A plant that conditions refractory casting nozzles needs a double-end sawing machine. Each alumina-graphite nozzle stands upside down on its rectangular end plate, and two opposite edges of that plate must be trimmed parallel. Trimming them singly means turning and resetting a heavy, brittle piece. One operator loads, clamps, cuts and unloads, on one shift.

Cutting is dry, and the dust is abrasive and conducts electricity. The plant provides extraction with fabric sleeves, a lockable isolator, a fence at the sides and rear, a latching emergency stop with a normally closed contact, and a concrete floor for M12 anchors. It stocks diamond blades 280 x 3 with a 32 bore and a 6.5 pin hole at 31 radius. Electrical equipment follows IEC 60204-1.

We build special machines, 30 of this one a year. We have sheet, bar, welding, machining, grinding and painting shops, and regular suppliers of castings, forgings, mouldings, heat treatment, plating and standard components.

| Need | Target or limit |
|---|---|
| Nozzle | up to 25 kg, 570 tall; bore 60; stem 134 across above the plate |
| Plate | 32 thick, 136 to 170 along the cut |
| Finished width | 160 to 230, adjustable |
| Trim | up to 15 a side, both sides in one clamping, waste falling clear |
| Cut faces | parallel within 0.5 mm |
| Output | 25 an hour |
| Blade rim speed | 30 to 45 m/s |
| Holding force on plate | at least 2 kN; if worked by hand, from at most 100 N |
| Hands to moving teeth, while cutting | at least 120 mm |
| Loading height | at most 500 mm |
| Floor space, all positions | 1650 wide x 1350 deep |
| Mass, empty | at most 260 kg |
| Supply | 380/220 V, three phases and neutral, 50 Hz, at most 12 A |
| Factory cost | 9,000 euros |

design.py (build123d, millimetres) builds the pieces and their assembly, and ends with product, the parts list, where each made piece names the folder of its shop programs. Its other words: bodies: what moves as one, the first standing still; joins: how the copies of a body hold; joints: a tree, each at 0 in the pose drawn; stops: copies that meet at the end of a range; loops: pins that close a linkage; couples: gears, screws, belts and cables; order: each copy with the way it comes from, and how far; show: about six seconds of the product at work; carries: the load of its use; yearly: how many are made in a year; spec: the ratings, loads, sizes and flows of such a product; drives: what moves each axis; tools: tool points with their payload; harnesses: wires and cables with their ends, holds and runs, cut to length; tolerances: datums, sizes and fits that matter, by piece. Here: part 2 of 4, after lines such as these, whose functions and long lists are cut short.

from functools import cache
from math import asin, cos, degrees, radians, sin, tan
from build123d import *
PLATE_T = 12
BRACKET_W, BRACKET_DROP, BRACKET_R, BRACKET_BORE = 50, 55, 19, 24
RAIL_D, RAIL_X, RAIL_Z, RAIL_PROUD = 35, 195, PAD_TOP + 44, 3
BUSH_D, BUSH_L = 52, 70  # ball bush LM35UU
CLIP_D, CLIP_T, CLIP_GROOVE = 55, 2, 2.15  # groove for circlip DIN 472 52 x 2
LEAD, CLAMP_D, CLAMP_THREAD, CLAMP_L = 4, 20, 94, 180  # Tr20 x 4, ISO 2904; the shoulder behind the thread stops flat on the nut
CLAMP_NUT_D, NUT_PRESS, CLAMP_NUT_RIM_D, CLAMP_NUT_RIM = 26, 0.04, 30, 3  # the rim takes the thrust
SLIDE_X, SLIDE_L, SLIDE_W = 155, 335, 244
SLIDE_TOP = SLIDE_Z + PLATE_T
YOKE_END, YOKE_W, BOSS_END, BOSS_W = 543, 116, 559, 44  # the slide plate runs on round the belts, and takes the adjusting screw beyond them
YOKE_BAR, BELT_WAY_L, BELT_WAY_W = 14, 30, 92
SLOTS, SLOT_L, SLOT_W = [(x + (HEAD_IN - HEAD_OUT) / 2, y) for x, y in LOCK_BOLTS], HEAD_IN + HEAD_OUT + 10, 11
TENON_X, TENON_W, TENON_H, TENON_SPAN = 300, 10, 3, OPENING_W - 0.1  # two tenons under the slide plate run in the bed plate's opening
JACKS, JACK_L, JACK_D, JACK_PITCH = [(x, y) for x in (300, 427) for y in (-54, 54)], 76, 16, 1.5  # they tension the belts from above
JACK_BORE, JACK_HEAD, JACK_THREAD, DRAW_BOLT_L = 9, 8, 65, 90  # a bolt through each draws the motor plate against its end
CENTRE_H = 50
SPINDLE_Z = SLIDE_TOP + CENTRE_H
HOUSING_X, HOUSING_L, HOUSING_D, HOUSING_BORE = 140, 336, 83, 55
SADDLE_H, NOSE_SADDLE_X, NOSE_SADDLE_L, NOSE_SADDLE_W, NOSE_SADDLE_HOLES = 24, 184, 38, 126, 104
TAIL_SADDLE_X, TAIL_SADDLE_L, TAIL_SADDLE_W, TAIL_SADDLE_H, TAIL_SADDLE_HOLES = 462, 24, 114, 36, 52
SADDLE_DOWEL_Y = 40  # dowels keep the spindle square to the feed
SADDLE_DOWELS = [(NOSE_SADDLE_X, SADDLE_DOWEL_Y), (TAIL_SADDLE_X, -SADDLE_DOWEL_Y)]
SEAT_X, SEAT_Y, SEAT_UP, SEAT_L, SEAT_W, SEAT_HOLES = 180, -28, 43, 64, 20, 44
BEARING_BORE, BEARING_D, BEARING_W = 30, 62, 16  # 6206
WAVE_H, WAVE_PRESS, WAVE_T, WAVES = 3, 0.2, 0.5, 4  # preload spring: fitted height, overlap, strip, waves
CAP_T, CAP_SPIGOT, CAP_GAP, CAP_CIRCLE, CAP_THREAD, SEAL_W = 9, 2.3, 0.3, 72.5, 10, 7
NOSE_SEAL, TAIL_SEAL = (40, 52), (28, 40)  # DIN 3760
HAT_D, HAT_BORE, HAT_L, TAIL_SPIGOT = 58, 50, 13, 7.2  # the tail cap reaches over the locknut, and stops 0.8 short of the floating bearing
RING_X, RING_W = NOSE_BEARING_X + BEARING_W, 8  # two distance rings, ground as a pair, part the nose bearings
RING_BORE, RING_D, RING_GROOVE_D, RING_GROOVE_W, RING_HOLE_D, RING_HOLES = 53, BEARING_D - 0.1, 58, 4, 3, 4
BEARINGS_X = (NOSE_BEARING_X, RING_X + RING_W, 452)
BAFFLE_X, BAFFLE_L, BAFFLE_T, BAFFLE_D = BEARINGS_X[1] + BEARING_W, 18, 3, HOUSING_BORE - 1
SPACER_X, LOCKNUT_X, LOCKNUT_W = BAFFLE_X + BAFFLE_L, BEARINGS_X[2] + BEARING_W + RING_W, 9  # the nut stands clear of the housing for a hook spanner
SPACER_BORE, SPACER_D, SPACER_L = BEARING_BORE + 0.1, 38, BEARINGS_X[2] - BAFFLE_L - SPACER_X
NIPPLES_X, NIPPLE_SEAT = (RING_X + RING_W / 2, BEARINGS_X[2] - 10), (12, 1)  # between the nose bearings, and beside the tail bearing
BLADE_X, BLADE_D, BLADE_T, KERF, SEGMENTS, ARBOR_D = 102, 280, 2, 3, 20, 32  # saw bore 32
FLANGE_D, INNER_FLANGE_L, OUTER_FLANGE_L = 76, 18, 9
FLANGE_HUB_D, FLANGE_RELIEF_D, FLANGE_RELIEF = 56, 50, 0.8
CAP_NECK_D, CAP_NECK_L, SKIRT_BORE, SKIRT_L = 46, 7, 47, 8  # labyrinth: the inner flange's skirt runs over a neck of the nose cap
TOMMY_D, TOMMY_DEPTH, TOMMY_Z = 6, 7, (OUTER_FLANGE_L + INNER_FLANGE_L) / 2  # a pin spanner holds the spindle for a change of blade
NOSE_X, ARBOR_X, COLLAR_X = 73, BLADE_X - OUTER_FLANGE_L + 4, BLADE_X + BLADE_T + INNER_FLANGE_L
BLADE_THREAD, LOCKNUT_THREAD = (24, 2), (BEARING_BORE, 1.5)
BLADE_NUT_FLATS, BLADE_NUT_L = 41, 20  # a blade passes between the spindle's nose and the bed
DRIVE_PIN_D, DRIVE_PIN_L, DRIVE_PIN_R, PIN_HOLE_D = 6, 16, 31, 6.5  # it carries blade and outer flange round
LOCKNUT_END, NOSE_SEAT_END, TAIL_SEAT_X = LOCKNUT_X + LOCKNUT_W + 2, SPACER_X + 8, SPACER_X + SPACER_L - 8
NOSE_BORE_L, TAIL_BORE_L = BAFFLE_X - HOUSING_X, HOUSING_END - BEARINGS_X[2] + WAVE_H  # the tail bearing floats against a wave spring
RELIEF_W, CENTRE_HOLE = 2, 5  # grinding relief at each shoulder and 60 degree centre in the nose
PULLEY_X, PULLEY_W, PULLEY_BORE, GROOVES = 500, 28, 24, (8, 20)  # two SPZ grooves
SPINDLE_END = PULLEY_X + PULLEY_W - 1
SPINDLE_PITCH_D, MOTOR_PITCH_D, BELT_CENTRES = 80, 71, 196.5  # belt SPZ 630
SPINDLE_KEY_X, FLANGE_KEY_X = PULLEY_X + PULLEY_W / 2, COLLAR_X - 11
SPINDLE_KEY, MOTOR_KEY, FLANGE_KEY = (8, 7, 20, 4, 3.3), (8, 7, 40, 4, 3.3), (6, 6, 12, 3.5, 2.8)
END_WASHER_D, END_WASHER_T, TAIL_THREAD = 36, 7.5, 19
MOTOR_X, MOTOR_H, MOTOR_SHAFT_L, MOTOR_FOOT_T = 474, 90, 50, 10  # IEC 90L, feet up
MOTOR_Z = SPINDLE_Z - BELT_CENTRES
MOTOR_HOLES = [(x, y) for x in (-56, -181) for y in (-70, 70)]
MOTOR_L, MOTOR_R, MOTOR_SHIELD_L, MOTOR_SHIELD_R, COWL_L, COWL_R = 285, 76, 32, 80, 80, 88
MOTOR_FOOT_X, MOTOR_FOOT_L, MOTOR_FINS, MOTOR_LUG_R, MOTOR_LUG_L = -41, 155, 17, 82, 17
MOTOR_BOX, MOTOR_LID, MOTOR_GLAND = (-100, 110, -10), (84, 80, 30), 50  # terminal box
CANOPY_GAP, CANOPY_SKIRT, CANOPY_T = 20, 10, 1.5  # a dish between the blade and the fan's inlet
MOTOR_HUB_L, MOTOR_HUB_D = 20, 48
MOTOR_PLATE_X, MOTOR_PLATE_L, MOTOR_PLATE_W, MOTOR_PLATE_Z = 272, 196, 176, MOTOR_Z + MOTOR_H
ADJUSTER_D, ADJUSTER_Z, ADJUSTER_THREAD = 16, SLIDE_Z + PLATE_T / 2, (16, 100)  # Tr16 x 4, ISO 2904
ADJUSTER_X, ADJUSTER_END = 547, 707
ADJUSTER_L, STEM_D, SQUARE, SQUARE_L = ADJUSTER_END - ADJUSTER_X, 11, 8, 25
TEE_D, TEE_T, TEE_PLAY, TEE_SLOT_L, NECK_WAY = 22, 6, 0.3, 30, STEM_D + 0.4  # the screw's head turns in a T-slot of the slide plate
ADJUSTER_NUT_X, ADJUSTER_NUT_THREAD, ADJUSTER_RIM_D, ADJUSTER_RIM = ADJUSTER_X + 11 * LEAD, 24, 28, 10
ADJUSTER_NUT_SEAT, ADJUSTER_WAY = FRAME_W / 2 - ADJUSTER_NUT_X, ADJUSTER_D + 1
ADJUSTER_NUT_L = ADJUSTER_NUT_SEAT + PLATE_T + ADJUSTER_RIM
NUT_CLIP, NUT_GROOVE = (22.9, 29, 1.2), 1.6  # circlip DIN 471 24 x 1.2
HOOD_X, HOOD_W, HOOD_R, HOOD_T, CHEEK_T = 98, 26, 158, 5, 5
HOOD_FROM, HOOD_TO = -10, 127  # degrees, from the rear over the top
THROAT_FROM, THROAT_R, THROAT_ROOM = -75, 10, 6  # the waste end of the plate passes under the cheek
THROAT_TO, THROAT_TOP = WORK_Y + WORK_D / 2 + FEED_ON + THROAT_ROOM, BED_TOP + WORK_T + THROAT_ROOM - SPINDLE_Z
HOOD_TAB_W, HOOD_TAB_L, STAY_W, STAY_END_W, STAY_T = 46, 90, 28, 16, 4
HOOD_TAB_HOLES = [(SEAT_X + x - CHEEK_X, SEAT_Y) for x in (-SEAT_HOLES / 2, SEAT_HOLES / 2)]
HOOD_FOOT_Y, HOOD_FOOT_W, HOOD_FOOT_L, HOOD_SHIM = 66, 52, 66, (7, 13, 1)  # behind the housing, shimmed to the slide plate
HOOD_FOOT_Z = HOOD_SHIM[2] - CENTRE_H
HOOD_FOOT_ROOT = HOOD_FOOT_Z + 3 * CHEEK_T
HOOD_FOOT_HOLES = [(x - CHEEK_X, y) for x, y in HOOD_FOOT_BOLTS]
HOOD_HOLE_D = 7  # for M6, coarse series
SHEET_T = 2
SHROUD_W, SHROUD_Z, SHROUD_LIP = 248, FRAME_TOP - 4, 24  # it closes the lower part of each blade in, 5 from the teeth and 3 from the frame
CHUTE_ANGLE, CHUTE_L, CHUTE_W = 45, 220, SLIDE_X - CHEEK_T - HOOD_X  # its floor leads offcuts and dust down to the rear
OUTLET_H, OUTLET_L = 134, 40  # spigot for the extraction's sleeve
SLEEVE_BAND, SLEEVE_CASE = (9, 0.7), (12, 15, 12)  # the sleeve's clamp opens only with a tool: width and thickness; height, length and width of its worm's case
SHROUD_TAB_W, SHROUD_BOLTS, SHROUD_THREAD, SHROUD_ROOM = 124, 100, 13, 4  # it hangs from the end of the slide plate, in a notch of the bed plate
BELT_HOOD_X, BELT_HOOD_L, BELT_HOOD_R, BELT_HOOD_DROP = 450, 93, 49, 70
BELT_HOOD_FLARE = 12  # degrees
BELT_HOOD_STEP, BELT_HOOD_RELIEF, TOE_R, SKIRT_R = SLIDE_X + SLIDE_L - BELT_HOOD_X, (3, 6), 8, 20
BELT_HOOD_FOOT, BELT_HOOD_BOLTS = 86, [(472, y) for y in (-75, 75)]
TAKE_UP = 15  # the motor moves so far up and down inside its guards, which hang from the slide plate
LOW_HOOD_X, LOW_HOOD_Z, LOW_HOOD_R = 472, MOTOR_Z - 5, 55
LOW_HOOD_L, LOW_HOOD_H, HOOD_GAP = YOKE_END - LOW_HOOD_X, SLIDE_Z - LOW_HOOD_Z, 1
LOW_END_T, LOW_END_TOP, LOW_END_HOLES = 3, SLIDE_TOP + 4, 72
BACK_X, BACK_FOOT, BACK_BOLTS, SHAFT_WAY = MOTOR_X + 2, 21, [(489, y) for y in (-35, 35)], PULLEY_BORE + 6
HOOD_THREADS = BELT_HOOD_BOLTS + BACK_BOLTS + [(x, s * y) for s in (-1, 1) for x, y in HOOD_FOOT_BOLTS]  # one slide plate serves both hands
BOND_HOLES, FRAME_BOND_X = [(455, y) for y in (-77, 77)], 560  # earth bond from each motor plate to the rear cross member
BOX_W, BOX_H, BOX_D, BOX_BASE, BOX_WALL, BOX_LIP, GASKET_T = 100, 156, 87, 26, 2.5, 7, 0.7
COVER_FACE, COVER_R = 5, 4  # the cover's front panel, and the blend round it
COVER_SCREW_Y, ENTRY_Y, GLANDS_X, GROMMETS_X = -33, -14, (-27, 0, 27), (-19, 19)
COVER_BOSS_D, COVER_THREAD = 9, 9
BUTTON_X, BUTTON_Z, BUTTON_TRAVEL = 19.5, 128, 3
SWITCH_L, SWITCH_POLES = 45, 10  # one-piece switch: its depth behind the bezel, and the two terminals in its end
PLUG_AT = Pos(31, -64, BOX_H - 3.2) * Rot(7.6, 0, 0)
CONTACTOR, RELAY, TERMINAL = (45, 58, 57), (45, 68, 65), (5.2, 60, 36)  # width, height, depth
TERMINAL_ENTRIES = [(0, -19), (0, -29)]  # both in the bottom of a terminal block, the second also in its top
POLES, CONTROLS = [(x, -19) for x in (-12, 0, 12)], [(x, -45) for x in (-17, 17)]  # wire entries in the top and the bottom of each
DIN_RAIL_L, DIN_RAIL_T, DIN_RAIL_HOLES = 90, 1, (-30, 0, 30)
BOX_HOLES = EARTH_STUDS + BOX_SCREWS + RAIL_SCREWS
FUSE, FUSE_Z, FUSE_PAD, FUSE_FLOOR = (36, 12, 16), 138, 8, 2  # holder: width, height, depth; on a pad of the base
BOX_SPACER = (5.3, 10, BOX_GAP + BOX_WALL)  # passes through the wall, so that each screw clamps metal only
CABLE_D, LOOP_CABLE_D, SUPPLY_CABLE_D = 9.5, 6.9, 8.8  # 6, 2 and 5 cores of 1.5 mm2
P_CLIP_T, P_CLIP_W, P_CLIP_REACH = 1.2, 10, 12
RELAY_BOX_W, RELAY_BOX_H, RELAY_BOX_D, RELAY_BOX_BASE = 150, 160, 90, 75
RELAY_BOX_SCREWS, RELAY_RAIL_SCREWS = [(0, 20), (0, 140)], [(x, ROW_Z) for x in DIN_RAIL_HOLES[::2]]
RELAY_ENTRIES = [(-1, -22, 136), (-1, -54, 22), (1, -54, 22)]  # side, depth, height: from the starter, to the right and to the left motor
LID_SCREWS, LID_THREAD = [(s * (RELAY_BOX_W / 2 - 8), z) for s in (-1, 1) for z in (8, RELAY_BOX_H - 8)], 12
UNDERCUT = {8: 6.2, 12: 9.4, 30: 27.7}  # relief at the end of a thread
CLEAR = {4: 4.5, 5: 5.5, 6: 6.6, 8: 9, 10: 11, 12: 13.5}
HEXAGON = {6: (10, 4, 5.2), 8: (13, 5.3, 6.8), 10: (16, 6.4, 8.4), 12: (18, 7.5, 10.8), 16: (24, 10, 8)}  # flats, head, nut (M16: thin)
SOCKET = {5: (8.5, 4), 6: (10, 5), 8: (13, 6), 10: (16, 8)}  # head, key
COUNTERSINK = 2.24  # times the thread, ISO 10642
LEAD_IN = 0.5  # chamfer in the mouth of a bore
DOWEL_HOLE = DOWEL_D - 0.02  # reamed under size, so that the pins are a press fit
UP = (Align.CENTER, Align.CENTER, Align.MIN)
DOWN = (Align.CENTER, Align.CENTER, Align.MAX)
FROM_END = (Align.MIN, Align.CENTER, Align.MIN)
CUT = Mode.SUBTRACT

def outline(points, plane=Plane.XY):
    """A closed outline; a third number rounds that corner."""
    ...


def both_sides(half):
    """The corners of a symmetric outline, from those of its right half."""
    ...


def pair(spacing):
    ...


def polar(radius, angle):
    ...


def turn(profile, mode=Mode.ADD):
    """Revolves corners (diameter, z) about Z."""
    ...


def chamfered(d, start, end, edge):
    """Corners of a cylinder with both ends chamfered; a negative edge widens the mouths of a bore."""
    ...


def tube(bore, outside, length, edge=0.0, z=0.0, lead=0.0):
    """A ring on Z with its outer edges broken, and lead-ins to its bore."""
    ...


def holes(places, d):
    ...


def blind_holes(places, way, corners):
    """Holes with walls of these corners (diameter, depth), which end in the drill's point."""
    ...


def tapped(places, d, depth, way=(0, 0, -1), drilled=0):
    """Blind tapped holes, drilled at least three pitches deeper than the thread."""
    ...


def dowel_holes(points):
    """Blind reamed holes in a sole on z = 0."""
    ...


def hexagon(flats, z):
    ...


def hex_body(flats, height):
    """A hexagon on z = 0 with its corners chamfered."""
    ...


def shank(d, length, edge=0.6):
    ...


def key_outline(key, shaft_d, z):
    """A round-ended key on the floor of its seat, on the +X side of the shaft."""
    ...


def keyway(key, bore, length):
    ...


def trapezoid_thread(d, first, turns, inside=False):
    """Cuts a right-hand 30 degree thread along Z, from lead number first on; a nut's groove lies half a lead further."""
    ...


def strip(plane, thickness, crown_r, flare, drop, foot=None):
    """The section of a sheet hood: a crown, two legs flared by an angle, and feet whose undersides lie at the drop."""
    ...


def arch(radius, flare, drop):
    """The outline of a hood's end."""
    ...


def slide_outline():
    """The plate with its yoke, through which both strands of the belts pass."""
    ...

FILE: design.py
@cache
def make_slide_plate():
    with BuildPart() as piece:
        with BuildSketch():
            add(slide_outline())
            # The slots end on the lock bolts at both ends of the travel
            with Locations(*[(x - SLIDE_X, y) for x, y in SLOTS]):
                SlotOverall(SLOT_L, SLOT_W, mode=CUT)
            # T-slot for the adjusting screw
            with Locations((ADJUSTER_X + TEE_T / 2 - SLIDE_X, 0)):
                SlotOverall(TEE_SLOT_L, TEE_T + TEE_PLAY, rotation=90, mode=CUT)
                Rectangle(BOSS_END - ADJUSTER_X, NECK_WAY, align=(Align.MIN, Align.CENTER), mode=CUT)
        extrude(amount=PLATE_T)
        flank = TENON_SPAN / 2
        tenon = [(flank - TENON_W, 0), (flank - TENON_W, -TENON_H), (flank - LEAD_IN, -TENON_H), (flank, LEAD_IN - TENON_H), (flank, 0)]
        for s in (-1, 1):
            extrude(outline([(s * y, z) for y, z in tenon], Plane.YZ.offset(SLIDE_L)), SLIDE_X + SLIDE_L - TENON_X, dir=(-1, 0, 0))
        holes([(x - SLIDE_X, y) for x, y in SADDLE_DOWELS], DOWEL_HOLE)
        holes([(x - SLIDE_X, y) for x, y in JACKS], JACK_D)
        holes([(NOSE_SADDLE_X - SLIDE_X, y) for y in pair(NOSE_SADDLE_HOLES)], 10)
        holes([(TAIL_SADDLE_X - SLIDE_X, y) for y in pair(TAIL_SADDLE_HOLES)], CLEAR[10])
        holes([(x - SLIDE_X, y) for x, y in HOOD_THREADS], 6)
        # M6 for the pulley hood
        with Locations(*[Pos(YOKE_END - SLIDE_X, y, PLATE_T / 2) * Rot(0, 90, 0) for y in pair(LOW_END_HOLES)]):
            Hole(3, YOKE_BAR)
        tapped([(0, y, PLATE_T / 2) for y in pair(SHROUD_BOLTS)], 6, SHROUD_THREAD, (1, 0, 0))  # for the shroud
    return piece.part


def adjusting_profiles():
    """The threaded length; then head, neck and stem."""
    (start, end), crest = ADJUSTER_THREAD, ADJUSTER_D - 0.1
    return ([(0, start), *chamfered(crest, start, end, (crest - STEM_D) / 2), (0, end)],
            [(0, 0), (TEE_D - 1, 0), (TEE_D, 0.5), (TEE_D, TEE_T), (STEM_D, TEE_T), (STEM_D, ADJUSTER_L - 2), (STEM_D - 4, ADJUSTER_L), (0, ADJUSTER_L)])


@cache
def make_adjusting_screw():
    (threaded, plain), (start, end) = adjusting_profiles(), ADJUSTER_THREAD
    with BuildPart() as piece:
        turn(threaded)
        trapezoid_thread(ADJUSTER_D, start // LEAD - 1, (end - start) // LEAD + 2)
        turn(plain)
        # Square for a spanner
        with BuildSketch(Plane.XY.offset(ADJUSTER_L)):
            Circle(STEM_D)
            Rectangle(SQUARE, SQUARE, mode=CUT)
        extrude(amount=-SQUARE_L, mode=CUT)
    return piece.part


def adjusting_nut_profile():
    """Threaded at its inner end; pressed into the bracket, and shut in between its rim and a circlip."""
    core, way, body, seat = ADJUSTER_D - LEAD, ADJUSTER_WAY, BRACKET_BORE - 0.1, BRACKET_BORE + NUT_PRESS
    groove, rim = ADJUSTER_NUT_SEAT - NUT_GROOVE, ADJUSTER_NUT_SEAT + PLATE_T
    return [(core, (way - core) / 2), (way, 0), (body - 2, 0), (body, 1), (body, groove), (NUT_CLIP[0], groove), (NUT_CLIP[0], ADJUSTER_NUT_SEAT),
            (body, ADJUSTER_NUT_SEAT), (seat, ADJUSTER_NUT_SEAT + 1), (seat, rim),
            (ADJUSTER_RIM_D, rim), (ADJUSTER_RIM_D, ADJUSTER_NUT_L - 1), (ADJUSTER_RIM_D - 2, ADJUSTER_NUT_L),
            (way, ADJUSTER_NUT_L), (way, ADJUSTER_NUT_THREAD + 0.3 * (way - core)), (core, ADJUSTER_NUT_THREAD)]


@cache
def make_adjusting_nut():
    with BuildPart() as piece:
        turn(adjusting_nut_profile())
        trapezoid_thread(ADJUSTER_D, -1, ADJUSTER_NUT_THREAD // LEAD + 2, inside=True)
    return piece.part


# ---------------------------------------------------------------- Spindles


def cradle(length, width, height, centre, aside=0, lean=0):
    """A block on z = 0, hollowed for the housing, whose axis lies along X at that height; its sides may lean in."""
    half = [(width / 2, 0), (width / 2 - height * tan(radians(lean)), height)]
    extrude(outline(both_sides(half), Plane.YZ), length / 2, both=True)
    holes([Pos(0, aside, centre) * Rot(0, 90, 0)], HOUSING_D)


def cap_holes(z=0.0):
    return [(*polar(CAP_CIRCLE / 2, angle), z) for angle in range(45, 360, 90)]


@cache
def make_spindle_housing():
    nose, tail = NOSE_BORE_L, HOUSING_L - TAIL_BORE_L
    with BuildPart() as piece:
        turn([(BEARING_D + 1, 0), (HOUSING_D, 0), (HOUSING_D, HOUSING_L), (BEARING_D + 1, HOUSING_L), (BEARING_D, HOUSING_L - 0.5), (BEARING_D, tail),
              (HOUSING_BORE, tail), (HOUSING_BORE, nose), (BEARING_D, nose), (BEARING_D, 0.5)])
        tapped(cap_holes(), 5, CAP_THREAD, (0, 0, 1))
        tapped(cap_holes(HOUSING_L), 5, CAP_THREAD)
        # Spot-faced M6 ports for the grease nipples
        with Locations(*[Pos(HOUSING_D / 2, 0, x - HOUSING_X) * Rot(0, 90, 0) for x in NIPPLES_X]):
            CounterBoreHole(3, NIPPLE_SEAT[0] / 2, NIPPLE_SEAT[1], HOUSING_D / 4)
    return piece.part


@cache
def make_nose_saddle():
    with BuildPart() as piece:
        cradle(NOSE_SADDLE_L, NOSE_SADDLE_W, SADDLE_H, CENTRE_H)
        holes([(0, y) for y in pair(NOSE_SADDLE_HOLES)], CLEAR[10])
        dowel_holes([(0, SADDLE_DOWEL_Y)])
    return piece.part


@cache
def make_tail_saddle():
    with BuildPart() as piece:
        cradle(TAIL_SADDLE_L, TAIL_SADDLE_W, TAIL_SADDLE_H, CENTRE_H, lean=BELT_HOOD_FLARE)  # it also closes the belt hood
        holes([(0, y) for y in pair(TAIL_SADDLE_HOLES)], 10)
        dowel_holes([(0, -SADDLE_DOWEL_Y)])
    return piece.part


@cache
def make_hood_seat():
    with BuildPart() as piece:
        cradle(SEAT_L, SEAT_W, SADDLE_H, SEAT_UP, SEAT_Y)
        holes([(x, 0) for x in pair(SEAT_HOLES)], 6)
    return piece.part


def spindle():
    """From the nose: blade thread M24 x 2, arbor, collar, bearing seats, locknut thread M30 x 1.5, seal land and pulley seat"""
    nose, tail, seat, waist, under = NOSE_SEAL[0], TAIL_SEAL[0], BEARING_BORE, BEARING_BORE - 1, LOCKNUT_X - 2
    crest, root = BLADE_THREAD[0], BLADE_THREAD[0] - 1.5 * BLADE_THREAD[1]

    def relief(d, x):
        return [(d - 0.6, x), (d - 0.6, x + RELIEF_W)]

    centre = [(0, NOSE_X + CENTRE_HOLE * cos(radians(30))), (CENTRE_HOLE, NOSE_X)]
    blade_thread = [(root, NOSE_X), (crest, NOSE_X + 1.5), (crest, ARBOR_X - 4), (root, ARBOR_X - 4), (root, ARBOR_X)]
    arbor = [(ARBOR_D - 1, ARBOR_X), (ARBOR_D, ARBOR_X + 0.5), (ARBOR_D, COLLAR_X - RELIEF_W), *relief(ARBOR_D, COLLAR_X - RELIEF_W)]
    collar = [(nose - 2, COLLAR_X), (nose, COLLAR_X + 3), (nose, BEARINGS_X[0])]
    nose_seat = [*relief(seat, BEARINGS_X[0]), (seat, BEARINGS_X[0] + RELIEF_W), (seat, NOSE_SEAT_END), (waist, NOSE_SEAT_END + 2)]
    tail_seat = [(waist, TAIL_SEAT_X - 2), (seat, TAIL_SEAT_X), (seat, under)]
    locknut_thread = [(UNDERCUT[seat], under), (UNDERCUT[seat], under + 3), (seat, under + 3), (seat, LOCKNUT_END)]
    land = [(tail, LOCKNUT_END + 1), (tail, PULLEY_X - 1), (tail - 0.6, PULLEY_X)]
    pulley_seat = [*relief(PULLEY_BORE, PULLEY_X), (PULLEY_BORE, PULLEY_X + RELIEF_W), (PULLEY_BORE, SPINDLE_END - 1), (PULLEY_BORE - 2, SPINDLE_END)]
    steps = centre + blade_thread + arbor + collar + nose_seat + tail_seat + locknut_thread + land + pulley_seat + [(0, SPINDLE_END)]
    turn([(d, x - NOSE_X) for d, x in steps])
    for key, d, x in ((SPINDLE_KEY, PULLEY_BORE, SPINDLE_KEY_X), (FLANGE_KEY, ARBOR_D, FLANGE_KEY_X)):
        extrude(key_outline(key, d, x - NOSE_X), key[1], mode=CUT)
    tapped([(0, 0, SPINDLE_END - NOSE_X)], 8, TAIL_THREAD)


@cache
def make_right_spindle():
    with BuildPart() as piece:
        spindle()  # left-hand blade thread, so that the nut tightens under load
    return piece.part


@cache
def make_left_spindle():
    with BuildPart() as piece:
        spindle()  # right-hand blade thread
    return piece.part


@cache
def make_bearing_spacer():
    with BuildPart() as piece:
        tube(SPACER_BORE, SPACER_D, SPACER_L, 0.5, lead=LEAD_IN)
    return piece.part


@cache
def make_inner_distance_ring():
    with BuildPart() as piece:
        tube(SPACER_BORE, SPACER_D, RING_W, 0.5, lead=LEAD_IN)
    return piece.part


@cache
def make_outer_distance_ring():
    """Its groove and holes lead the grease from the nipple to both nose bearings."""
    near, far = (RING_W / 2 + z for z in pair(RING_GROOVE_W))
    with BuildPart() as piece:
        tube(RING_BORE, RING_D, RING_W, 0.5, lead=LEAD_IN)
        turn([(RING_GROOVE_D, near), (RING_D, near), (RING_D, far), (RING_GROOVE_D, far)], CUT)
        with PolarLocations(RING_D / 2, RING_HOLES, 180 / RING_HOLES):
            with Locations(Pos(0, 0, RING_W / 2) * Rot(0, 90, 0)):
                Hole(RING_HOLE_D / 2, RING_D - RING_BORE)
    return piece.part


@cache
def make_grease_baffle():
    """A sleeve that bears on an inner ring; its disc keeps the grease at the bearing."""
    disc = chamfered(BAFFLE_D, BAFFLE_L - BAFFLE_T, BAFFLE_L, 0.5)
    with BuildPart() as piece:
        turn([(SPACER_D - 1, 0), (SPACER_D, 0.5), (SPACER_D, BAFFLE_L - BAFFLE_T), *disc, *reversed(chamfered(SPACER_BORE, 0, BAFFLE_L, -LEAD_IN))])
    return piece.part


def end_cap(seal, spigot_l, neck_d, neck_l, recess=0):
    """A cap with a spigot toward -Z and a neck toward +Z; the seal is pressed in from inside, against a lip that keeps the dust from it."""
    (land, seat), spigot, end = seal, BEARING_D - 0.05, CAP_T + neck_l
    mouth = recess or -spigot_l
    turn([(spigot - 1, -spigot_l), (spigot, 0.5 - spigot_l), (spigot, 0), (HOUSING_D, 0), (HOUSING_D, CAP_T - 0.5), (HOUSING_D - 1, CAP_T),
          (neck_d, CAP_T), (neck_d, end - LEAD_IN), (neck_d - 2 * LEAD_IN, end),
          (land + 1, end), (land + 1, recess + SEAL_W), (seat, recess + SEAL_W), (seat, mouth + 1.3), (seat + 1, mouth),
          *[(HAT_BORE, recess), (HAT_BORE, -spigot_l)] * bool(recess)])
    holes(cap_holes(), CLEAR[5])


@cache
def make_nose_cap():
    with BuildPart() as piece:
        end_cap(NOSE_SEAL, CAP_SPIGOT, CAP_NECK_D, CAP_NECK_L)
    return piece.part


@cache
def make_tail_cap():
    with BuildPart() as piece:
        end_cap(TAIL_SEAL, TAIL_SPIGOT, HAT_D, HAT_L, recess=HAT_L)
    return piece.part


def flange(pin_hole, length=OUTER_FLANGE_L, hub=()):
    """A blade flange on z = 0, relieved so that it grips at its rim; hub gives the corners of its back."""
    turn([(FLANGE_RELIEF_D, FLANGE_RELIEF), (FLANGE_RELIEF_D, 0), (FLANGE_D, 0), (FLANGE_D, OUTER_FLANGE_L - 1), (FLANGE_D - 2, OUTER_FLANGE_L), *hub,
          *reversed(chamfered(ARBOR_D, FLANGE_RELIEF, length, -LEAD_IN))])
    holes([(-DRIVE_PIN_R, 0)], pin_hole)


@cache
def make_inner_flange():
    end = INNER_FLANGE_L + SKIRT_L
    hub = [(FLANGE_HUB_D, OUTER_FLANGE_L), (FLANGE_HUB_D, end - 1), (FLANGE_HUB_D - 2, end),
           (SKIRT_BORE + 2 * LEAD_IN, end), (SKIRT_BORE, end - LEAD_IN), (SKIRT_BORE, INNER_FLANGE_L)]
    with BuildPart() as piece:
        flange(DRIVE_PIN_D, INNER_FLANGE_L, hub)
        keyway(FLANGE_KEY, ARBOR_D, INNER_FLANGE_L)
        for s in (-1, 1):
            blind_holes([(0, s * FLANGE_HUB_D / 2, TOMMY_Z)], (0, -s, 0), [(TOMMY_D, 0), (TOMMY_D, TOMMY_DEPTH)])
    return piece.part


@cache
def make_outer_flange():
    with BuildPart() as piece:
        flange(PIN_HOLE_D)
    return piece.part


def blade_nut():
    hex_body(BLADE_NUT_FLATS, BLADE_NUT_L)
    Hole(BLADE_THREAD[0] / 2)


@cache
def make_right_blade_nut():
    with BuildPart() as piece:
        blade_nut()  # left-hand thread
    return piece.part


@cache
def make_left_blade_nut():
    with BuildPart() as piece:
        blade_nut()  # right-hand thread
    return piece.part


def vee(pitch_d, z, depth):
    """Corners (diameter, z) of an SPZ section: 34 degrees, 8.5 wide at 2 under the rim."""
    top, low = (4.25 + h * tan(radians(17)) for h in (2, 2 - depth))
    return [(pitch_d + 4, z - top), (pitch_d + 4 - 2 * depth, z - low), (pitch_d + 4 - 2 * depth, z + low), (pitch_d + 4, z + top)]


def pulley(pitch_d, hub_l=0):
    rim, end = pitch_d + 4, hub_l + PULLEY_W
    hub = [(MOTOR_HUB_D - 2, 0), (MOTOR_HUB_D, 1), (MOTOR_HUB_D, hub_l)] if hub_l else []
    edges, grooves = chamfered(rim, hub_l, end, 0.5), [corner for at in GROOVES for corner in vee(pitch_d, hub_l + at, 11)]
    turn([*hub, *edges[:2], *grooves, *edges[2:], *reversed(chamfered(PULLEY_BORE, 0, end, -LEAD_IN))])


@cache
def make_spindle_pulley():
    with BuildPart() as piece:
        pulley(SPINDLE_PITCH_D)
        keyway(SPINDLE_KEY, PULLEY_BORE, PULLEY_W)
    return piece.part


@cache
def make_motor_pulley():
    with BuildPart() as piece:
        pulley(MOTOR_PITCH_D, MOTOR_HUB_L)
        keyway(MOTOR_KEY, PULLEY_BORE, MOTOR_HUB_L + PULLEY_W)
        with Locations(Pos(0, 0, MOTOR_HUB_L / 2) * Rot(0, 90, 0)):
            Cylinder(3, MOTOR_HUB_D, align=UP, mode=CUT)  # M6 set screw on the key
    return piece.part


@cache
def make_end_washer():
    with BuildPart() as piece:
        tube(CLEAR[8], END_WASHER_D, END_WASHER_T, 0.5)
    return piece.part


@cache
def make_jack_sleeve():
    """A hollow screw M16 x 1.5, with the underside of its hexagon on z = 0."""
    foot, neck = JACK_HEAD - JACK_L, JACK_D - JACK_PITCH
    with BuildPart() as piece:
        hex_body(JACK_D, JACK_HEAD)
        turn([*shank(JACK_D, -foot), (JACK_D, foot + JACK_THREAD), (neck, -1.5), (neck, 0), (0, 0)])
        turn([(0, foot), (JACK_BORE + 0.6, foot), (JACK_BORE, foot + 0.5), (JACK_BORE, JACK_HEAD), (0, JACK_HEAD)], CUT)
    return piece.part


@cache
def make_motor_plate():
    with BuildPart() as piece:
        with BuildSketch():
            RectangleRounded(MOTOR_PLATE_L, MOTOR_PLATE_W, 6, align=(Align.MIN, Align.CENTER))
        extrude(amount=PLATE_T)
        holes([(x - MOTOR_PLATE_X, y) for x, y in JACKS], 8)
        holes([(x - MOTOR_PLATE_X, y) for x, y in BOND_HOLES], 5)
        with Locations(*[(MOTOR_X + x - MOTOR_PLATE_X, y, PLATE_T) for x, y in MOTOR_HOLES]):
            CounterSinkHole(CLEAR[8] / 2, COUNTERSINK * 8 / 2, counter_sink_angle=90)
    return piece.part


# ---------------------------------------------------------------- Hoods


@cache
def make_blade_hood_rim():
    with BuildPart() as piece:
        with BuildSketch(Plane.YZ):
            with BuildLine():
                CenterArc((0, 0), HOOD_R - HOOD_T / 2, HOOD_FROM, HOOD_TO - HOOD_FROM)
            trace(line_width=HOOD_T)
        extrude(amount=HOOD_W / 2, both=True)
    return piece.part


def cheek(plane):
    """The side of a blade hood: it reaches over the work from a leg behind the housing."""
    rear, front, heel = polar(HOOD_R, HOOD_FROM), polar(HOOD_R, HOOD_TO), HOOD_FOOT_Y + HOOD_FOOT_W
    throat = [(THROAT_FROM, THROAT_TOP), (THROAT_TO, THROAT_TOP), (THROAT_TO, SEAT_UP), (HOOD_TAB_W, SEAT_UP)]
    leg = [(HOOD_TAB_W, 0), (HOOD_FOOT_Y, HOOD_FOOT_ROOT), (heel, HOOD_FOOT_ROOT), (heel + 2 * CHEEK_T, rear[1])]
    with BuildSketch(plane) as shape:
        with BuildLine():
            CenterArc((0, 0), HOOD_R, HOOD_FROM, HOOD_TO - HOOD_FROM)
            Polyline(front, *throat, *leg, rear)
        make_face()
        fillet(shape.vertices().sort_by_distance((THROAT_TO, THROAT_TOP, 0))[0], THROAT_R)
    return shape.sketch


@cache
def make_right_blade_hood():
    """The cheek beside the blade, with a foot bent out onto the slide plate."""
    t, sole, root = CHEEK_T, HOOD_FOOT_Z, HOOD_FOOT_ROOT
    foot = [(0, root), (0, sole, 2 * t), (HOOD_FOOT_L, sole), (HOOD_FOOT_L, sole + t), (t, sole + t, t), (t, root)]
    with BuildPart() as piece:
        extrude(cheek(Plane.YZ), t, dir=(1, 0, 0))
        extrude(outline(foot, Plane.XZ.offset(-HOOD_FOOT_Y)), HOOD_FOOT_W, dir=(0, 1, 0))
        holes(HOOD_FOOT_HOLES, HOOD_HOLE_D)
    return piece.part


@cache
def make_left_blade_hood():
    with BuildPart() as piece:
        mirror(make_right_blade_hood(), Plane.YZ)
    return piece.part


@cache
def make_hood_stay():
    """Ties the cheek to its seat on the housing, and is cut back so that offcuts fall past it. It is turned over for the left hood."""
    corners = [(0, THROAT_TO), (0, HOOD_TAB_W), (CHEEK_T, 0, 20), (STAY_W, -HOOD_TAB_W, 3), (HOOD_TAB_L, -HOOD_TAB_W, 2), (HOOD_TAB_L, 0, 2),
               (STAY_W, 0, 10), (STAY_END_W, THROAT_TO, 3)]
    with BuildPart() as piece:
        extrude(outline(corners), STAY_T / 2, both=True)
        holes(HOOD_TAB_HOLES, HOOD_HOLE_D)
    return piece.part


def shroud_walls():
    """The middle lines of the shroud's floor and of its back, each from the mouth down to the outlet"""
    down, across = Vector(polar(1, -CHUTE_ANGLE)), Vector(polar(OUTLET_H, 90 - CHUTE_ANGLE))
    knee = Vector(-SHROUD_W / 2, -SHROUD_LIP)
    end = knee + down * CHUTE_L
    walls = [Vector(-SHROUD_W / 2, 0), knee, end], [Vector(SHROUD_W / 2, 0), end + across - down * OUTLET_L, end + across]
    return [[(point.X, point.Y) for point in wall] for wall in walls]


def shroud_outline():
    floor, back = shroud_walls()
    with BuildSketch() as shape:
        add(outline(floor + back[::-1]))
        offset(amount=SHEET_T / 2)
    return shape.sketch


def shroud_strip(corners):
    with BuildPart() as piece:
        with BuildSketch(Plane.YZ):
            with BuildLine():
                FilletPolyline(*corners, radius=1.5 * SHEET_T)
            trace(line_width=SHEET_T)
        extrude(amount=CHUTE_W / 2, both=True)
    return piece.part


@cache
def make_shroud_floor():
    return shroud_strip(shroud_walls()[0])


@cache
def make_shroud_back():
    return shroud_strip(shroud_walls()[1])


@cache
def make_shroud_side():
    with BuildPart() as piece:
        extrude(shroud_outline(), SHEET_T / 2, both=True)
    return piece.part


@cache
def make_shroud_plate():
    """The shroud's outer side, with the tab by which it hangs."""
    with BuildPart() as piece:
        with BuildSketch():
            add(shroud_outline())
            add(outline(both_sides([(SHROUD_TAB_W / 2, 0), (SHROUD_TAB_W / 2, SLIDE_TOP + SHROUD_ROOM - SHROUD_Z, 6)])))
        extrude(amount=CHEEK_T / 2, both=True)
        holes([(y, ADJUSTER_Z - SHROUD_Z) for y in pair(SHROUD_BOLTS)], CLEAR[6])
    return piece.part


@cache
def make_belt_hood():
    """Its feet stand on the slide plate; beyond the plate's end the skirts run on down."""
    step, (gap, rise) = BELT_HOOD_STEP, BELT_HOOD_RELIEF
    crown = (SHEET_T, BELT_HOOD_R, BELT_HOOD_FLARE)
    with BuildPart() as piece:
        extrude(strip(Plane.YZ, *crown, CENTRE_H, BELT_HOOD_FOOT), step)
        extrude(strip(Plane.YZ.offset(step), *crown, CENTRE_H - rise), gap)
        extrude(strip(Plane.YZ.offset(step + gap), *crown, BELT_HOOD_DROP), BELT_HOOD_L - step - gap)
        toes = piece.edges().filter_by(Axis.Z).group_by(Axis.Y)
        fillet(toes[0] + toes[-1], TOE_R)
        fillet(piece.edges().group_by(Axis.X)[-1].group_by(Axis.Z)[0], SKIRT_R)
        holes([(x - BELT_HOOD_X, y) for x, y in BELT_HOOD_BOLTS], CLEAR[6])
    return piece.part


@cache
def make_belt_hood_end():
    with BuildPart() as piece:
        extrude(arch(BELT_HOOD_R + SHEET_T / 2, BELT_HOOD_FLARE, SPINDLE_Z - LOW_END_TOP - HOOD_GAP), SHEET_T)
    return piece.part


@cache
def make_pulley_hood():
    with BuildPart() as piece:
        extrude(strip(Plane.YZ, SHEET_T, LOW_HOOD_R, 0, LOW_HOOD_H - HOOD_GAP), LOW_HOOD_L)
    return piece.part


@cache
def make_pulley_hood_end():
    """It is bolted to the end of the yoke, on both sides of the boss"""
    with BuildPart() as piece:
        with BuildSketch():
            add(arch(LOW_HOOD_R + SHEET_T / 2, 0, LOW_END_TOP - LOW_HOOD_Z))
            with Locations((0, HOOD_GAP - LOW_HOOD_H)):
                Rectangle(BOSS_W + 2 * HOOD_GAP, 2 * PLATE_T, align=(Align.CENTER, Align.MAX), mode=CUT)
        extrude(amount=LOW_END_T)
        holes([(y, LOW_HOOD_Z - ADJUSTER_Z) for y in pair(LOW_END_HOLES)], CLEAR[6])
    return piece.part


def hood_back_wall(drop):
    with BuildSketch() as shape:
        add(arch(LOW_HOOD_R - SHEET_T, 0, drop))
        with Locations((0, LOW_HOOD_R)):
            SlotCenterToCenter(2 * (LOW_HOOD_R + MOTOR_Z + TAKE_UP - LOW_HOOD_Z), SHAFT_WAY, rotation=90, mode=CUT)
    return shape.sketch


@cache
def make_pulley_hood_back():
    """Hangs from the slide plate by a flange, and closes the pulley hood toward the motor, whose shaft rises in its slot"""
    t, radius = SHEET_T, LOW_HOOD_R - SHEET_T
    foot = [(0, 3 * t), (0, 0, 2 * t), (BACK_FOOT, 0), (BACK_FOOT, t), (t, t, t), (t, 3 * t)]
    with BuildPart() as piece:
        extrude(Plane.YZ * hood_back_wall(LOW_HOOD_H - 3 * t), t, dir=(1, 0, 0))
        extrude(outline(foot, Plane.XZ.shift_origin((0, 0, -LOW_HOOD_H))), radius, both=True)
        holes([(x - BACK_X, y) for x, y in BACK_BOLTS], CLEAR[6])
    return piece.part


# ---------------------------------------------------------------- Bought drive parts


@cache
def make_blade():
    with BuildPart() as piece:
        tube(ARBOR_D, BLADE_D - 20, BLADE_T)
        tube(BLADE_D - 20, BLADE_D, KERF, z=(BLADE_T - KERF) / 2)
        with BuildSketch():
            with PolarLocations(BLADE_D / 2, SEGMENTS):
                SlotOverall(36, 3)
        extrude(amount=KERF, both=True, mode=CUT)
        holes([(-DRIVE_PIN_R, 0)], PIN_HOLE_D)
    return piece.part

@cache
def make_right_motor():
    """IEC 90L, feet up, with its shaft shoulder at the origin"""
    front, rear, sole = -MOTOR_SHIELD_L, COWL_L - MOTOR_L, MOTOR_H - MOTOR_FOOT_T
    shield = [(-30, 0), (-30, 12.5), (0, 12.5), (0, 30), (-8, 34), (-12, MOTOR_SHIELD_R, 8), (front, MOTOR_SHIELD_R)]
    cowl = [(rear, COWL_R), (-MOTOR_L, COWL_R, 20), (-MOTOR_L, 0)]
    dish, skirt = -MOTOR_L - CANOPY_GAP, CANOPY_SKIRT - MOTOR_L - CANOPY_GAP
    canopy = [(dish, 0), (dish, COWL_R - CANOPY_T), (skirt, COWL_R - CANOPY_T), (skirt, COWL_R), (dish - CANOPY_T, COWL_R, CANOPY_T), (dish - CANOPY_T, 0)]
    foot = [(40, 60), (54, 50), (58, sole), (COWL_R, sole), (COWL_R, MOTOR_H), (46, MOTOR_H)]
    lid, (lid_l, lid_w, lid_h) = Plane(MOTOR_BOX, (1, 0, 0), (0, 1, 0)), MOTOR_LID
    with BuildPart() as piece:
        revolve(outline([*shield, (front, MOTOR_R), (rear, MOTOR_R), *cowl]), Axis.X)
        with BuildSketch(Plane.YZ.offset(front - 2)):
            with PolarLocations(MOTOR_SHIELD_R, MOTOR_FINS, 160, 220, endpoint=True):
                Rectangle(14, 3)
        extrude(amount=rear - front + 5)
        for s in (-1, 1):
            extrude(outline([(s * y, z) for y, z in foot], Plane.YZ.offset(MOTOR_FOOT_X)), MOTOR_FOOT_L, dir=(-1, 0, 0))
        with Locations(*[(x, y, MOTOR_H) for x, y in MOTOR_HOLES]):
            Hole(5, MOTOR_FOOT_T)
        # Lugs and bolts of the end shield
        with BuildSketch(Plane.YZ.offset(front)):
            with PolarLocations(MOTOR_LUG_R, 4, 45):
                Circle(7)
        extrude(amount=MOTOR_LUG_L)
        with BuildSketch(Plane.YZ.offset(front + MOTOR_LUG_L)):
            with PolarLocations(MOTOR_LUG_R + 1, 4, 45):
                RegularPolygon(4, 6, major_radius=False)
        extrude(amount=3.5)
        # Terminal box, with the screw wells of its lid and its gland
        for size, height in (((lid_l - 4, lid_w - 4, 6), -50), ((lid_l, lid_w, 8), lid_h)):
            with BuildSketch(lid):
                RectangleRounded(*size)
            extrude(amount=height)
        fillet(piece.edges().group_by(Axis.Y)[-1], 3)
        with Locations(lid.offset(lid_h)):
            with GridLocations(lid_l - 18, lid_w - 18, 2, 2):
                Hole(4, 4)
            Cylinder(10, MOTOR_GLAND - lid_h, align=UP)
        with BuildSketch(lid.offset(lid_h), lid.offset(lid_h + 10)):
            RegularPolygon(12, 6, major_radius=False)
        extrude(amount=6)
        # Slots of the fan cowl
        with BuildSketch(Plane.YZ.offset(-MOTOR_L)):
            with PolarLocations(42, 18):
                SlotOverall(40, 5)
        extrude(amount=3, mode=CUT)
        # Canopy on three studs
        with BuildSketch(Plane.YZ.offset(-MOTOR_L)):
            with PolarLocations(58, 3, 90):
                Circle(4)
        extrude(amount=-CANOPY_GAP)
        revolve(outline(canopy), Axis.X)
    return piece.part


@cache
def make_left_motor():
    with BuildPart() as piece:
        mirror(make_right_motor(), Plane.XZ)
    return piece.part


@cache
def make_motor_shaft():
    with BuildPart() as piece:
        turn([(0, -30), (24.9, -30), (24.9, 0), (PULLEY_BORE, 0), (PULLEY_BORE, MOTOR_SHAFT_L - 1), (PULLEY_BORE - 2, MOTOR_SHAFT_L), (0, MOTOR_SHAFT_L)])
        extrude(key_outline(MOTOR_KEY, PULLEY_BORE, MOTOR_SHAFT_L / 2), MOTOR_KEY[1], mode=CUT)
    return piece.part


@cache
def make_belt():
    """SPZ 630 about the spindle pulley at the origin and the motor pulley on -X."""
    lean = 90 + degrees(asin((SPINDLE_PITCH_D - MOTOR_PITCH_D) / 2 / BELT_CENTRES))
    with BuildPart() as piece:
        with BuildLine():
            large = CenterArc((0, 0), SPINDLE_PITCH_D / 2, -lean, 2 * lean)
            small = CenterArc((-BELT_CENTRES, 0), MOTOR_PITCH_D / 2, lean, 360 - 2 * lean)
            Line(large @ 1, small @ 0)
            Line(small @ 1, large @ 0)
        sweep(outline([(d / 2, z) for d, z in vee(SPINDLE_PITCH_D, 0, 8)], Plane.XZ.rotated((0, 0, -lean))))
    return piece.part


@cache
def make_key(key, shaft_d):
    with BuildPart() as piece:
        extrude(key_outline(key, shaft_d, 0), key[1])
    return piece.part


@cache
def make_ring(bore, outside, length, edge=0.0, lead=0.0):
    """Washers and bearing rings."""
    with BuildPart() as piece:
        tube(bore, outside, length, edge, lead=lead)
    return piece.part


@cache
def make_seal(land, seat):
    with BuildPart() as piece:
        turn([(seat, 0), (seat, SEAL_W - 0.5), (seat - 1, SEAL_W), (land + 1, SEAL_W), (land, 2), (land, 1), (land + 3, 1), (land + 4, SEAL_W - 2),
              (seat - 3, SEAL_W - 2), (seat - 3, 0)])
    return piece.part


@cache
def make_wave_spring():
    rise = (WAVE_H - WAVE_T) / 2 + WAVE_PRESS
    with BuildLine() as rims:
        for d in (51, 61):
            Spline([(*polar(d / 2, angle), rise * cos(radians(WAVES * angle))) for angle in range(0, 360, 15)], periodic=True)
    with BuildPart() as piece:
        thicken(Face.make_surface_from_curves(*rims.edges()), WAVE_T / 2, both=True)
    return piece.part


@cache
def make_locknut():
    with BuildPart() as piece:
        turn([(BEARING_BORE, 0), (38, 0), (45, 2), (45, LOCKNUT_W), (BEARING_BORE, LOCKNUT_W)])
        with PolarLocations(22.5, 4):
            Box(4, 5, LOCKNUT_W, align=UP, mode=CUT)
    return piece.part


@cache
def make_grease_nipple():
    with BuildPart() as piece:
        hex_body(7, 3)
        turn([*shank(6, 5.5), (6, 3), (4.5, 3), (4.5, 5), (6.5, 7, 1.5), (4, 9.5), (0, 9.5)])
    return piece.part


@cache
def make_ball_bush():
    with BuildPart() as piece:
        tube(RAIL_D, BUSH_D, BUSH_L, 0.5, -BUSH_L / 2)
        Cylinder(1.5, BUSH_D, rotation=(-90, 0, 0), align=UP, mode=CUT)  # oil hole
    return piece.part


@cache
def make_circlip():
    with BuildPart() as piece:
        tube(46, CLIP_D, CLIP_T, z=-CLIP_T / 2)
        with Locations((0, -CLIP_D / 2)):
            Box(10, 16, CLIP_T, mode=CUT)
    return piece.part


@cache
def make_sleeve_clamp():
    """Drawn closed on the bare outlet, with the head of its worm screw at the low end."""
    (band_w, band_t), (case_h, case_l, case_w) = SLEEVE_BAND, SLEEVE_CASE
    wide, high = SLIDE_X - HOOD_X + SHEET_T, OUTLET_H + SHEET_T
    with BuildPart() as piece:
        with BuildSketch():
            RectangleRounded(wide + 2 * band_t, high + 2 * band_t, band_t)
            Rectangle(wide, high, mode=CUT)
        extrude(amount=band_w / 2, both=True)
        with Locations((-wide / 2, 0, 0)):
            Box(case_h, case_l, case_w, align=(Align.MAX, Align.CENTER, Align.CENTER))
        with BuildSketch(Plane.XZ.offset(case_l / 2)):
            with Locations((-(wide + case_h) / 2, 0)):
                RegularPolygon(3.5, 6, major_radius=False)
        extrude(amount=5)
    return piece.part


@cache
def make_nut_circlip():
    with BuildPart() as piece:
        tube(*NUT_CLIP)
        Box(NUT_CLIP[1], 3, NUT_CLIP[2], align=FROM_END, mode=CUT)
    return piece.part


# ---------------------------------------------------------------- Starter


def box_section(depth, inset, low=0, high=BOX_H, narrow=0):
    with BuildSketch(Plane.XZ.offset(depth)) as shape:
        with Locations((0, (low + high) / 2)):
            RectangleRounded(BOX_W - narrow - 2 * inset, high - low - 2 * inset, 8 - inset)
    return shape.sketch


@cache
def make_starter_base():
    with BuildPart() as piece:
        extrude(box_section(0, 0), BOX_BASE)
        extrude(box_section(BOX_WALL, BOX_WALL), BOX_BASE, mode=CUT)
        # Thick end walls run on as lips inside the cover
        with Locations((0, 0, BOX_WALL), (0, 0, BOX_H - BOX_LIP)):
            Box(80, 39, BOX_LIP - BOX_WALL, align=(Align.CENTER, Align.MAX, Align.MIN))
        with Locations((0, COVER_SCREW_Y, BOX_WALL), (0, COVER_SCREW_Y, BOX_H - BOX_WALL - COVER_THREAD)):
            Cylinder(COVER_BOSS_D / 2, COVER_THREAD, align=UP)
        holes([(0, COVER_SCREW_Y)], 4)
        with Locations(*[(x, ENTRY_Y, 0) for x in GLANDS_X], *[(x, ENTRY_Y, BOX_H) for x in GROMMETS_X]):
            Hole(8, BOX_LIP)
        holes([Pos(x, 0, z) * Rot(90, 0, 0) for x, z in BOX_HOLES], CLEAR[BOX_SPACER[1]])
        # Pad for the fuse holder
        with Locations(Pos(0, -FUSE_PAD, FUSE_Z) * Rot(90, 0, 0)):
            Box(*FUSE[:2], FUSE_PAD - BOX_WALL, align=DOWN)
            Hole(2, FUSE_PAD - 1.5)
    return piece.part


@cache
def make_starter_cover():
    with BuildPart() as piece:
        for inset, mode in ((0, Mode.ADD), (BOX_WALL, CUT)):
            rows = [(BOX_BASE + GASKET_T, 0, BOX_H, 0), (40, 0, BOX_H, 0), (70, 8, BOX_H - 4, 4), (BOX_D - COVER_FACE - inset, 38, BOX_H - 7, 7)]
            sections = [box_section(depth, inset, low, high, narrow) for depth, low, high, narrow in rows]
            loft(sections, ruled=True, mode=mode)
            extrude(sections[-1], COVER_FACE, mode=mode)
        fillet(piece.edges().group_by(Axis.Y)[0], COVER_R)
        holes([Pos(x, 0, BUTTON_Z) * Rot(90, 0, 0) for x in (-BUTTON_X, BUTTON_X)], 22.3)  # 22 mm devices
        holes([(0, COVER_SCREW_Y)], CLEAR[4])
        with Locations(PLUG_AT):
            Hole(2, 2 * BOX_WALL)
    return piece.part


@cache
def make_cover_gasket():
    with BuildPart() as piece:
        extrude(box_section(BOX_BASE, 0.5), GASKET_T + 0.3)  # foam, squeezed by the cover
        extrude(box_section(BOX_BASE, BOX_WALL), GASKET_T + 0.3, mode=CUT)
    return piece.part


@cache
def make_grommet():
    with BuildPart() as piece:
        turn([(0, -3), (13, -3), (15, 1.5), (22, 1.5), (22, 0), (16, 0), (16, -BOX_LIP), (17.2, -BOX_LIP), (15, -BOX_LIP - 2), (0, -BOX_LIP - 2)])
    return piece.part


@cache
def make_cover_plug():
    with BuildPart() as piece:
        turn([(0, -4), (4, -4), (4, 0), (6, 0), (5, 1), (0, 1)])
    return piece.part


@cache
def make_cable_clip():
    """A P-clip: its screw stands at the origin, and the cable runs along Y."""
    radius = CABLE_D / 2 + P_CLIP_T
    with BuildPart() as piece:
        with BuildSketch(Plane.XZ):
            with Locations((-P_CLIP_W / 2, 0)):
                Rectangle(P_CLIP_REACH + P_CLIP_W / 2, 2 * P_CLIP_T, align=Align.MIN)
            with Locations((P_CLIP_REACH, radius)):
                Circle(radius)
                Circle(CABLE_D / 2, mode=CUT)
        extrude(amount=P_CLIP_W / 2, both=True)
        Hole(CLEAR[5] / 2)
    return piece.part


@cache
def make_gland(cable_d):
    with BuildPart() as piece:
        hex_body(19, 3.5)
        turn([(0, -8), (16, -8), (16, 0), (15.2, 0), (15.2, 5.5), (21.2, 5.5), (21.2, 19), (15.2, 25), (0, 25)])
        Hole(cable_d / 2)
    return piece.part


@cache
def make_din_rail(length):
    # Top-hat rail 35 x 7.5, EN 60715
    half = [(13.5, 0), (13.5, 6.5), (17.5, 6.5), (17.5, 7.5), (12.5, 7.5), (12.5, DIN_RAIL_T)]
    with BuildPart() as piece:
        extrude(outline([(-v, u) for u, v in both_sides(half)], Plane.YZ), length / 2, both=True)
        holes([Pos(x, 0, 0) * Rot(90, 0, 0) for x in DIN_RAIL_HOLES], CLEAR[5])
    return piece.part


def rail_body(width, height, depth):
    """A case with a foot that clips onto the rail."""
    Box(width, depth, height, align=(Align.CENTER, Align.MAX, Align.CENTER))
    foot = both_sides([(17.5, 0), (17.5, 2.5), (16.9, 3.5), (16.9, 4), (17.5, 4), (17.5, 5)])
    extrude(outline([(-v, u) for u, v in foot], Plane.YZ), width, both=True, mode=CUT)


@cache
def make_terminal_block():
    """For three wires, each in a spring clamp of its own."""
    below, above = pair(TERMINAL[1])
    with BuildPart() as piece:
        rail_body(*TERMINAL)
        with Locations(*[(x, y, below) for x, y in TERMINAL_ENTRIES], (*TERMINAL_ENTRIES[1], above)):
            Box(4, 4, 6, mode=CUT)
    return piece.part


@cache
def make_rail_device(width, height, depth):
    """A contactor or relay: the wires enter from above and below, and their screws are reached from the front."""
    with BuildPart() as piece:
        rail_body(width, height, depth)
        with Locations(*[(x, y, z) for x, y in POLES + CONTROLS for z in pair(height)]):
            Box(4, 4, 6, mode=CUT)
        with Locations(*[Pos(x, -depth, z) * Rot(90, 0, 0) for row, inset in ((POLES, 6), (CONTROLS, 13)) for x, _ in row for z in pair(height - 2 * inset)]):
            Hole(3, 3)
    return piece.part


@cache
def make_fuse_holder():
    """A covered holder with a terminal at each end, and its screw under the fuse."""
    width, _, depth = FUSE
    with BuildPart() as piece:
        Box(*FUSE, align=UP)
        with Locations((0, 0, depth)):
            CounterBoreHole(CLEAR[4] / 2, 4.2, depth - FUSE_FLOOR)
        with Locations(*[(x, 0, depth / 2) for x in pair(width)]):
            Box(6, 4, 4, mode=CUT)
    return piece.part


@cache
def make_button_body():
    with BuildPart() as piece:
        turn([(0, -SWITCH_L), (21, -SWITCH_L), (21, -17), (22, -17), (22, 0), (31, 0), (30, 5), (25.2, 5), (25.2, 1), (12.1, 1), (12.1, -14), (0, -14)])
        with Locations(*[(x, 0, -SWITCH_L) for x in pair(SWITCH_POLES)]):
            Box(4, 4, 6, mode=CUT)
    return piece.part


@cache
def make_button():
    with BuildPart() as piece:
        turn([(0, -10), (12, -10), (12, 1 + BUTTON_TRAVEL), (25, 1 + BUTTON_TRAVEL), (25, 7, 1.5), (0, 7)])
    return piece.part


# ---------------------------------------------------------------- Relay box


def relay_section(depth, inset):
    return box_section(depth, inset, 0, RELAY_BOX_H, BOX_W - RELAY_BOX_W)


def relay_shell(start, end, hollow):
    """The box between two depths, hollowed from a third, with a post in each corner."""
    extrude(relay_section(start, 0), end - start)
    extrude(relay_section(hollow, BOX_WALL), end - start, mode=CUT)
    with Locations(*[Pos(x, -start, z) * Rot(90, 0, 0) for x, z in LID_SCREWS]):
        Cylinder(6, end - start, align=UP)


def relay_entries():
    """On the outside of the wall, with Z outward."""
    return [Pos(side * RELAY_BOX_W / 2, y, z) * Rot(0, side * 90, 0) for side, y, z in RELAY_ENTRIES]


@cache
def make_relay_box():
    with BuildPart() as piece:
        relay_shell(0, RELAY_BOX_BASE, BOX_WALL)
        tapped([(x, -RELAY_BOX_BASE, z) for x, z in LID_SCREWS], 4, LID_THREAD, (0, 1, 0))
        with Locations(*relay_entries()):
            Cylinder(11, BOX_LIP, align=DOWN)
            Hole(8, 2 * BOX_LIP)
        holes([Pos(x, 0, z) * Rot(90, 0, 0) for x, z in RELAY_BOX_SCREWS + RELAY_RAIL_SCREWS], CLEAR[BOX_SPACER[1]])
    return piece.part


@cache
def make_relay_lid():
    rim = RELAY_BOX_BASE + GASKET_T
    with BuildPart() as piece:
        relay_shell(rim, RELAY_BOX_D, rim - BOX_WALL)
        # The posts stop on those of the box, and so set the gasket's squeeze
        with Locations(*[Pos(x, -RELAY_BOX_BASE, z) * Rot(90, 0, 0) for x, z in LID_SCREWS]):
            Cylinder(COVER_BOSS_D / 2, GASKET_T, align=UP)
            Hole(CLEAR[4] / 2)
    return piece.part


@cache
def make_lid_gasket():
    with BuildPart() as piece:
        extrude(relay_section(RELAY_BOX_BASE, 0.5), GASKET_T + 0.3)
        extrude(relay_section(RELAY_BOX_BASE, BOX_WALL), GASKET_T + 0.3, mode=CUT)
    return piece.part


# ---------------------------------------------------------------- Fasteners


@cache
def make_cap_screw(d, length):
    head, key = SOCKET[d]
    with BuildPart() as piece:
        turn([*shank(d, length), (d, 0), (head, 0), (head, 0.9 * d), (head - 0.18 * d, d), (0, d)])
        extrude(hexagon(key, d), -0.55 * d, mode=CUT)
    return piece.part


@cache
def make_hex_bolt(d, length):
    with BuildPart() as piece:
        hex_body(*HEXAGON[d][:2])
        turn([*shank(d, length), (d, 0), (0, 0)])
    return piece.part
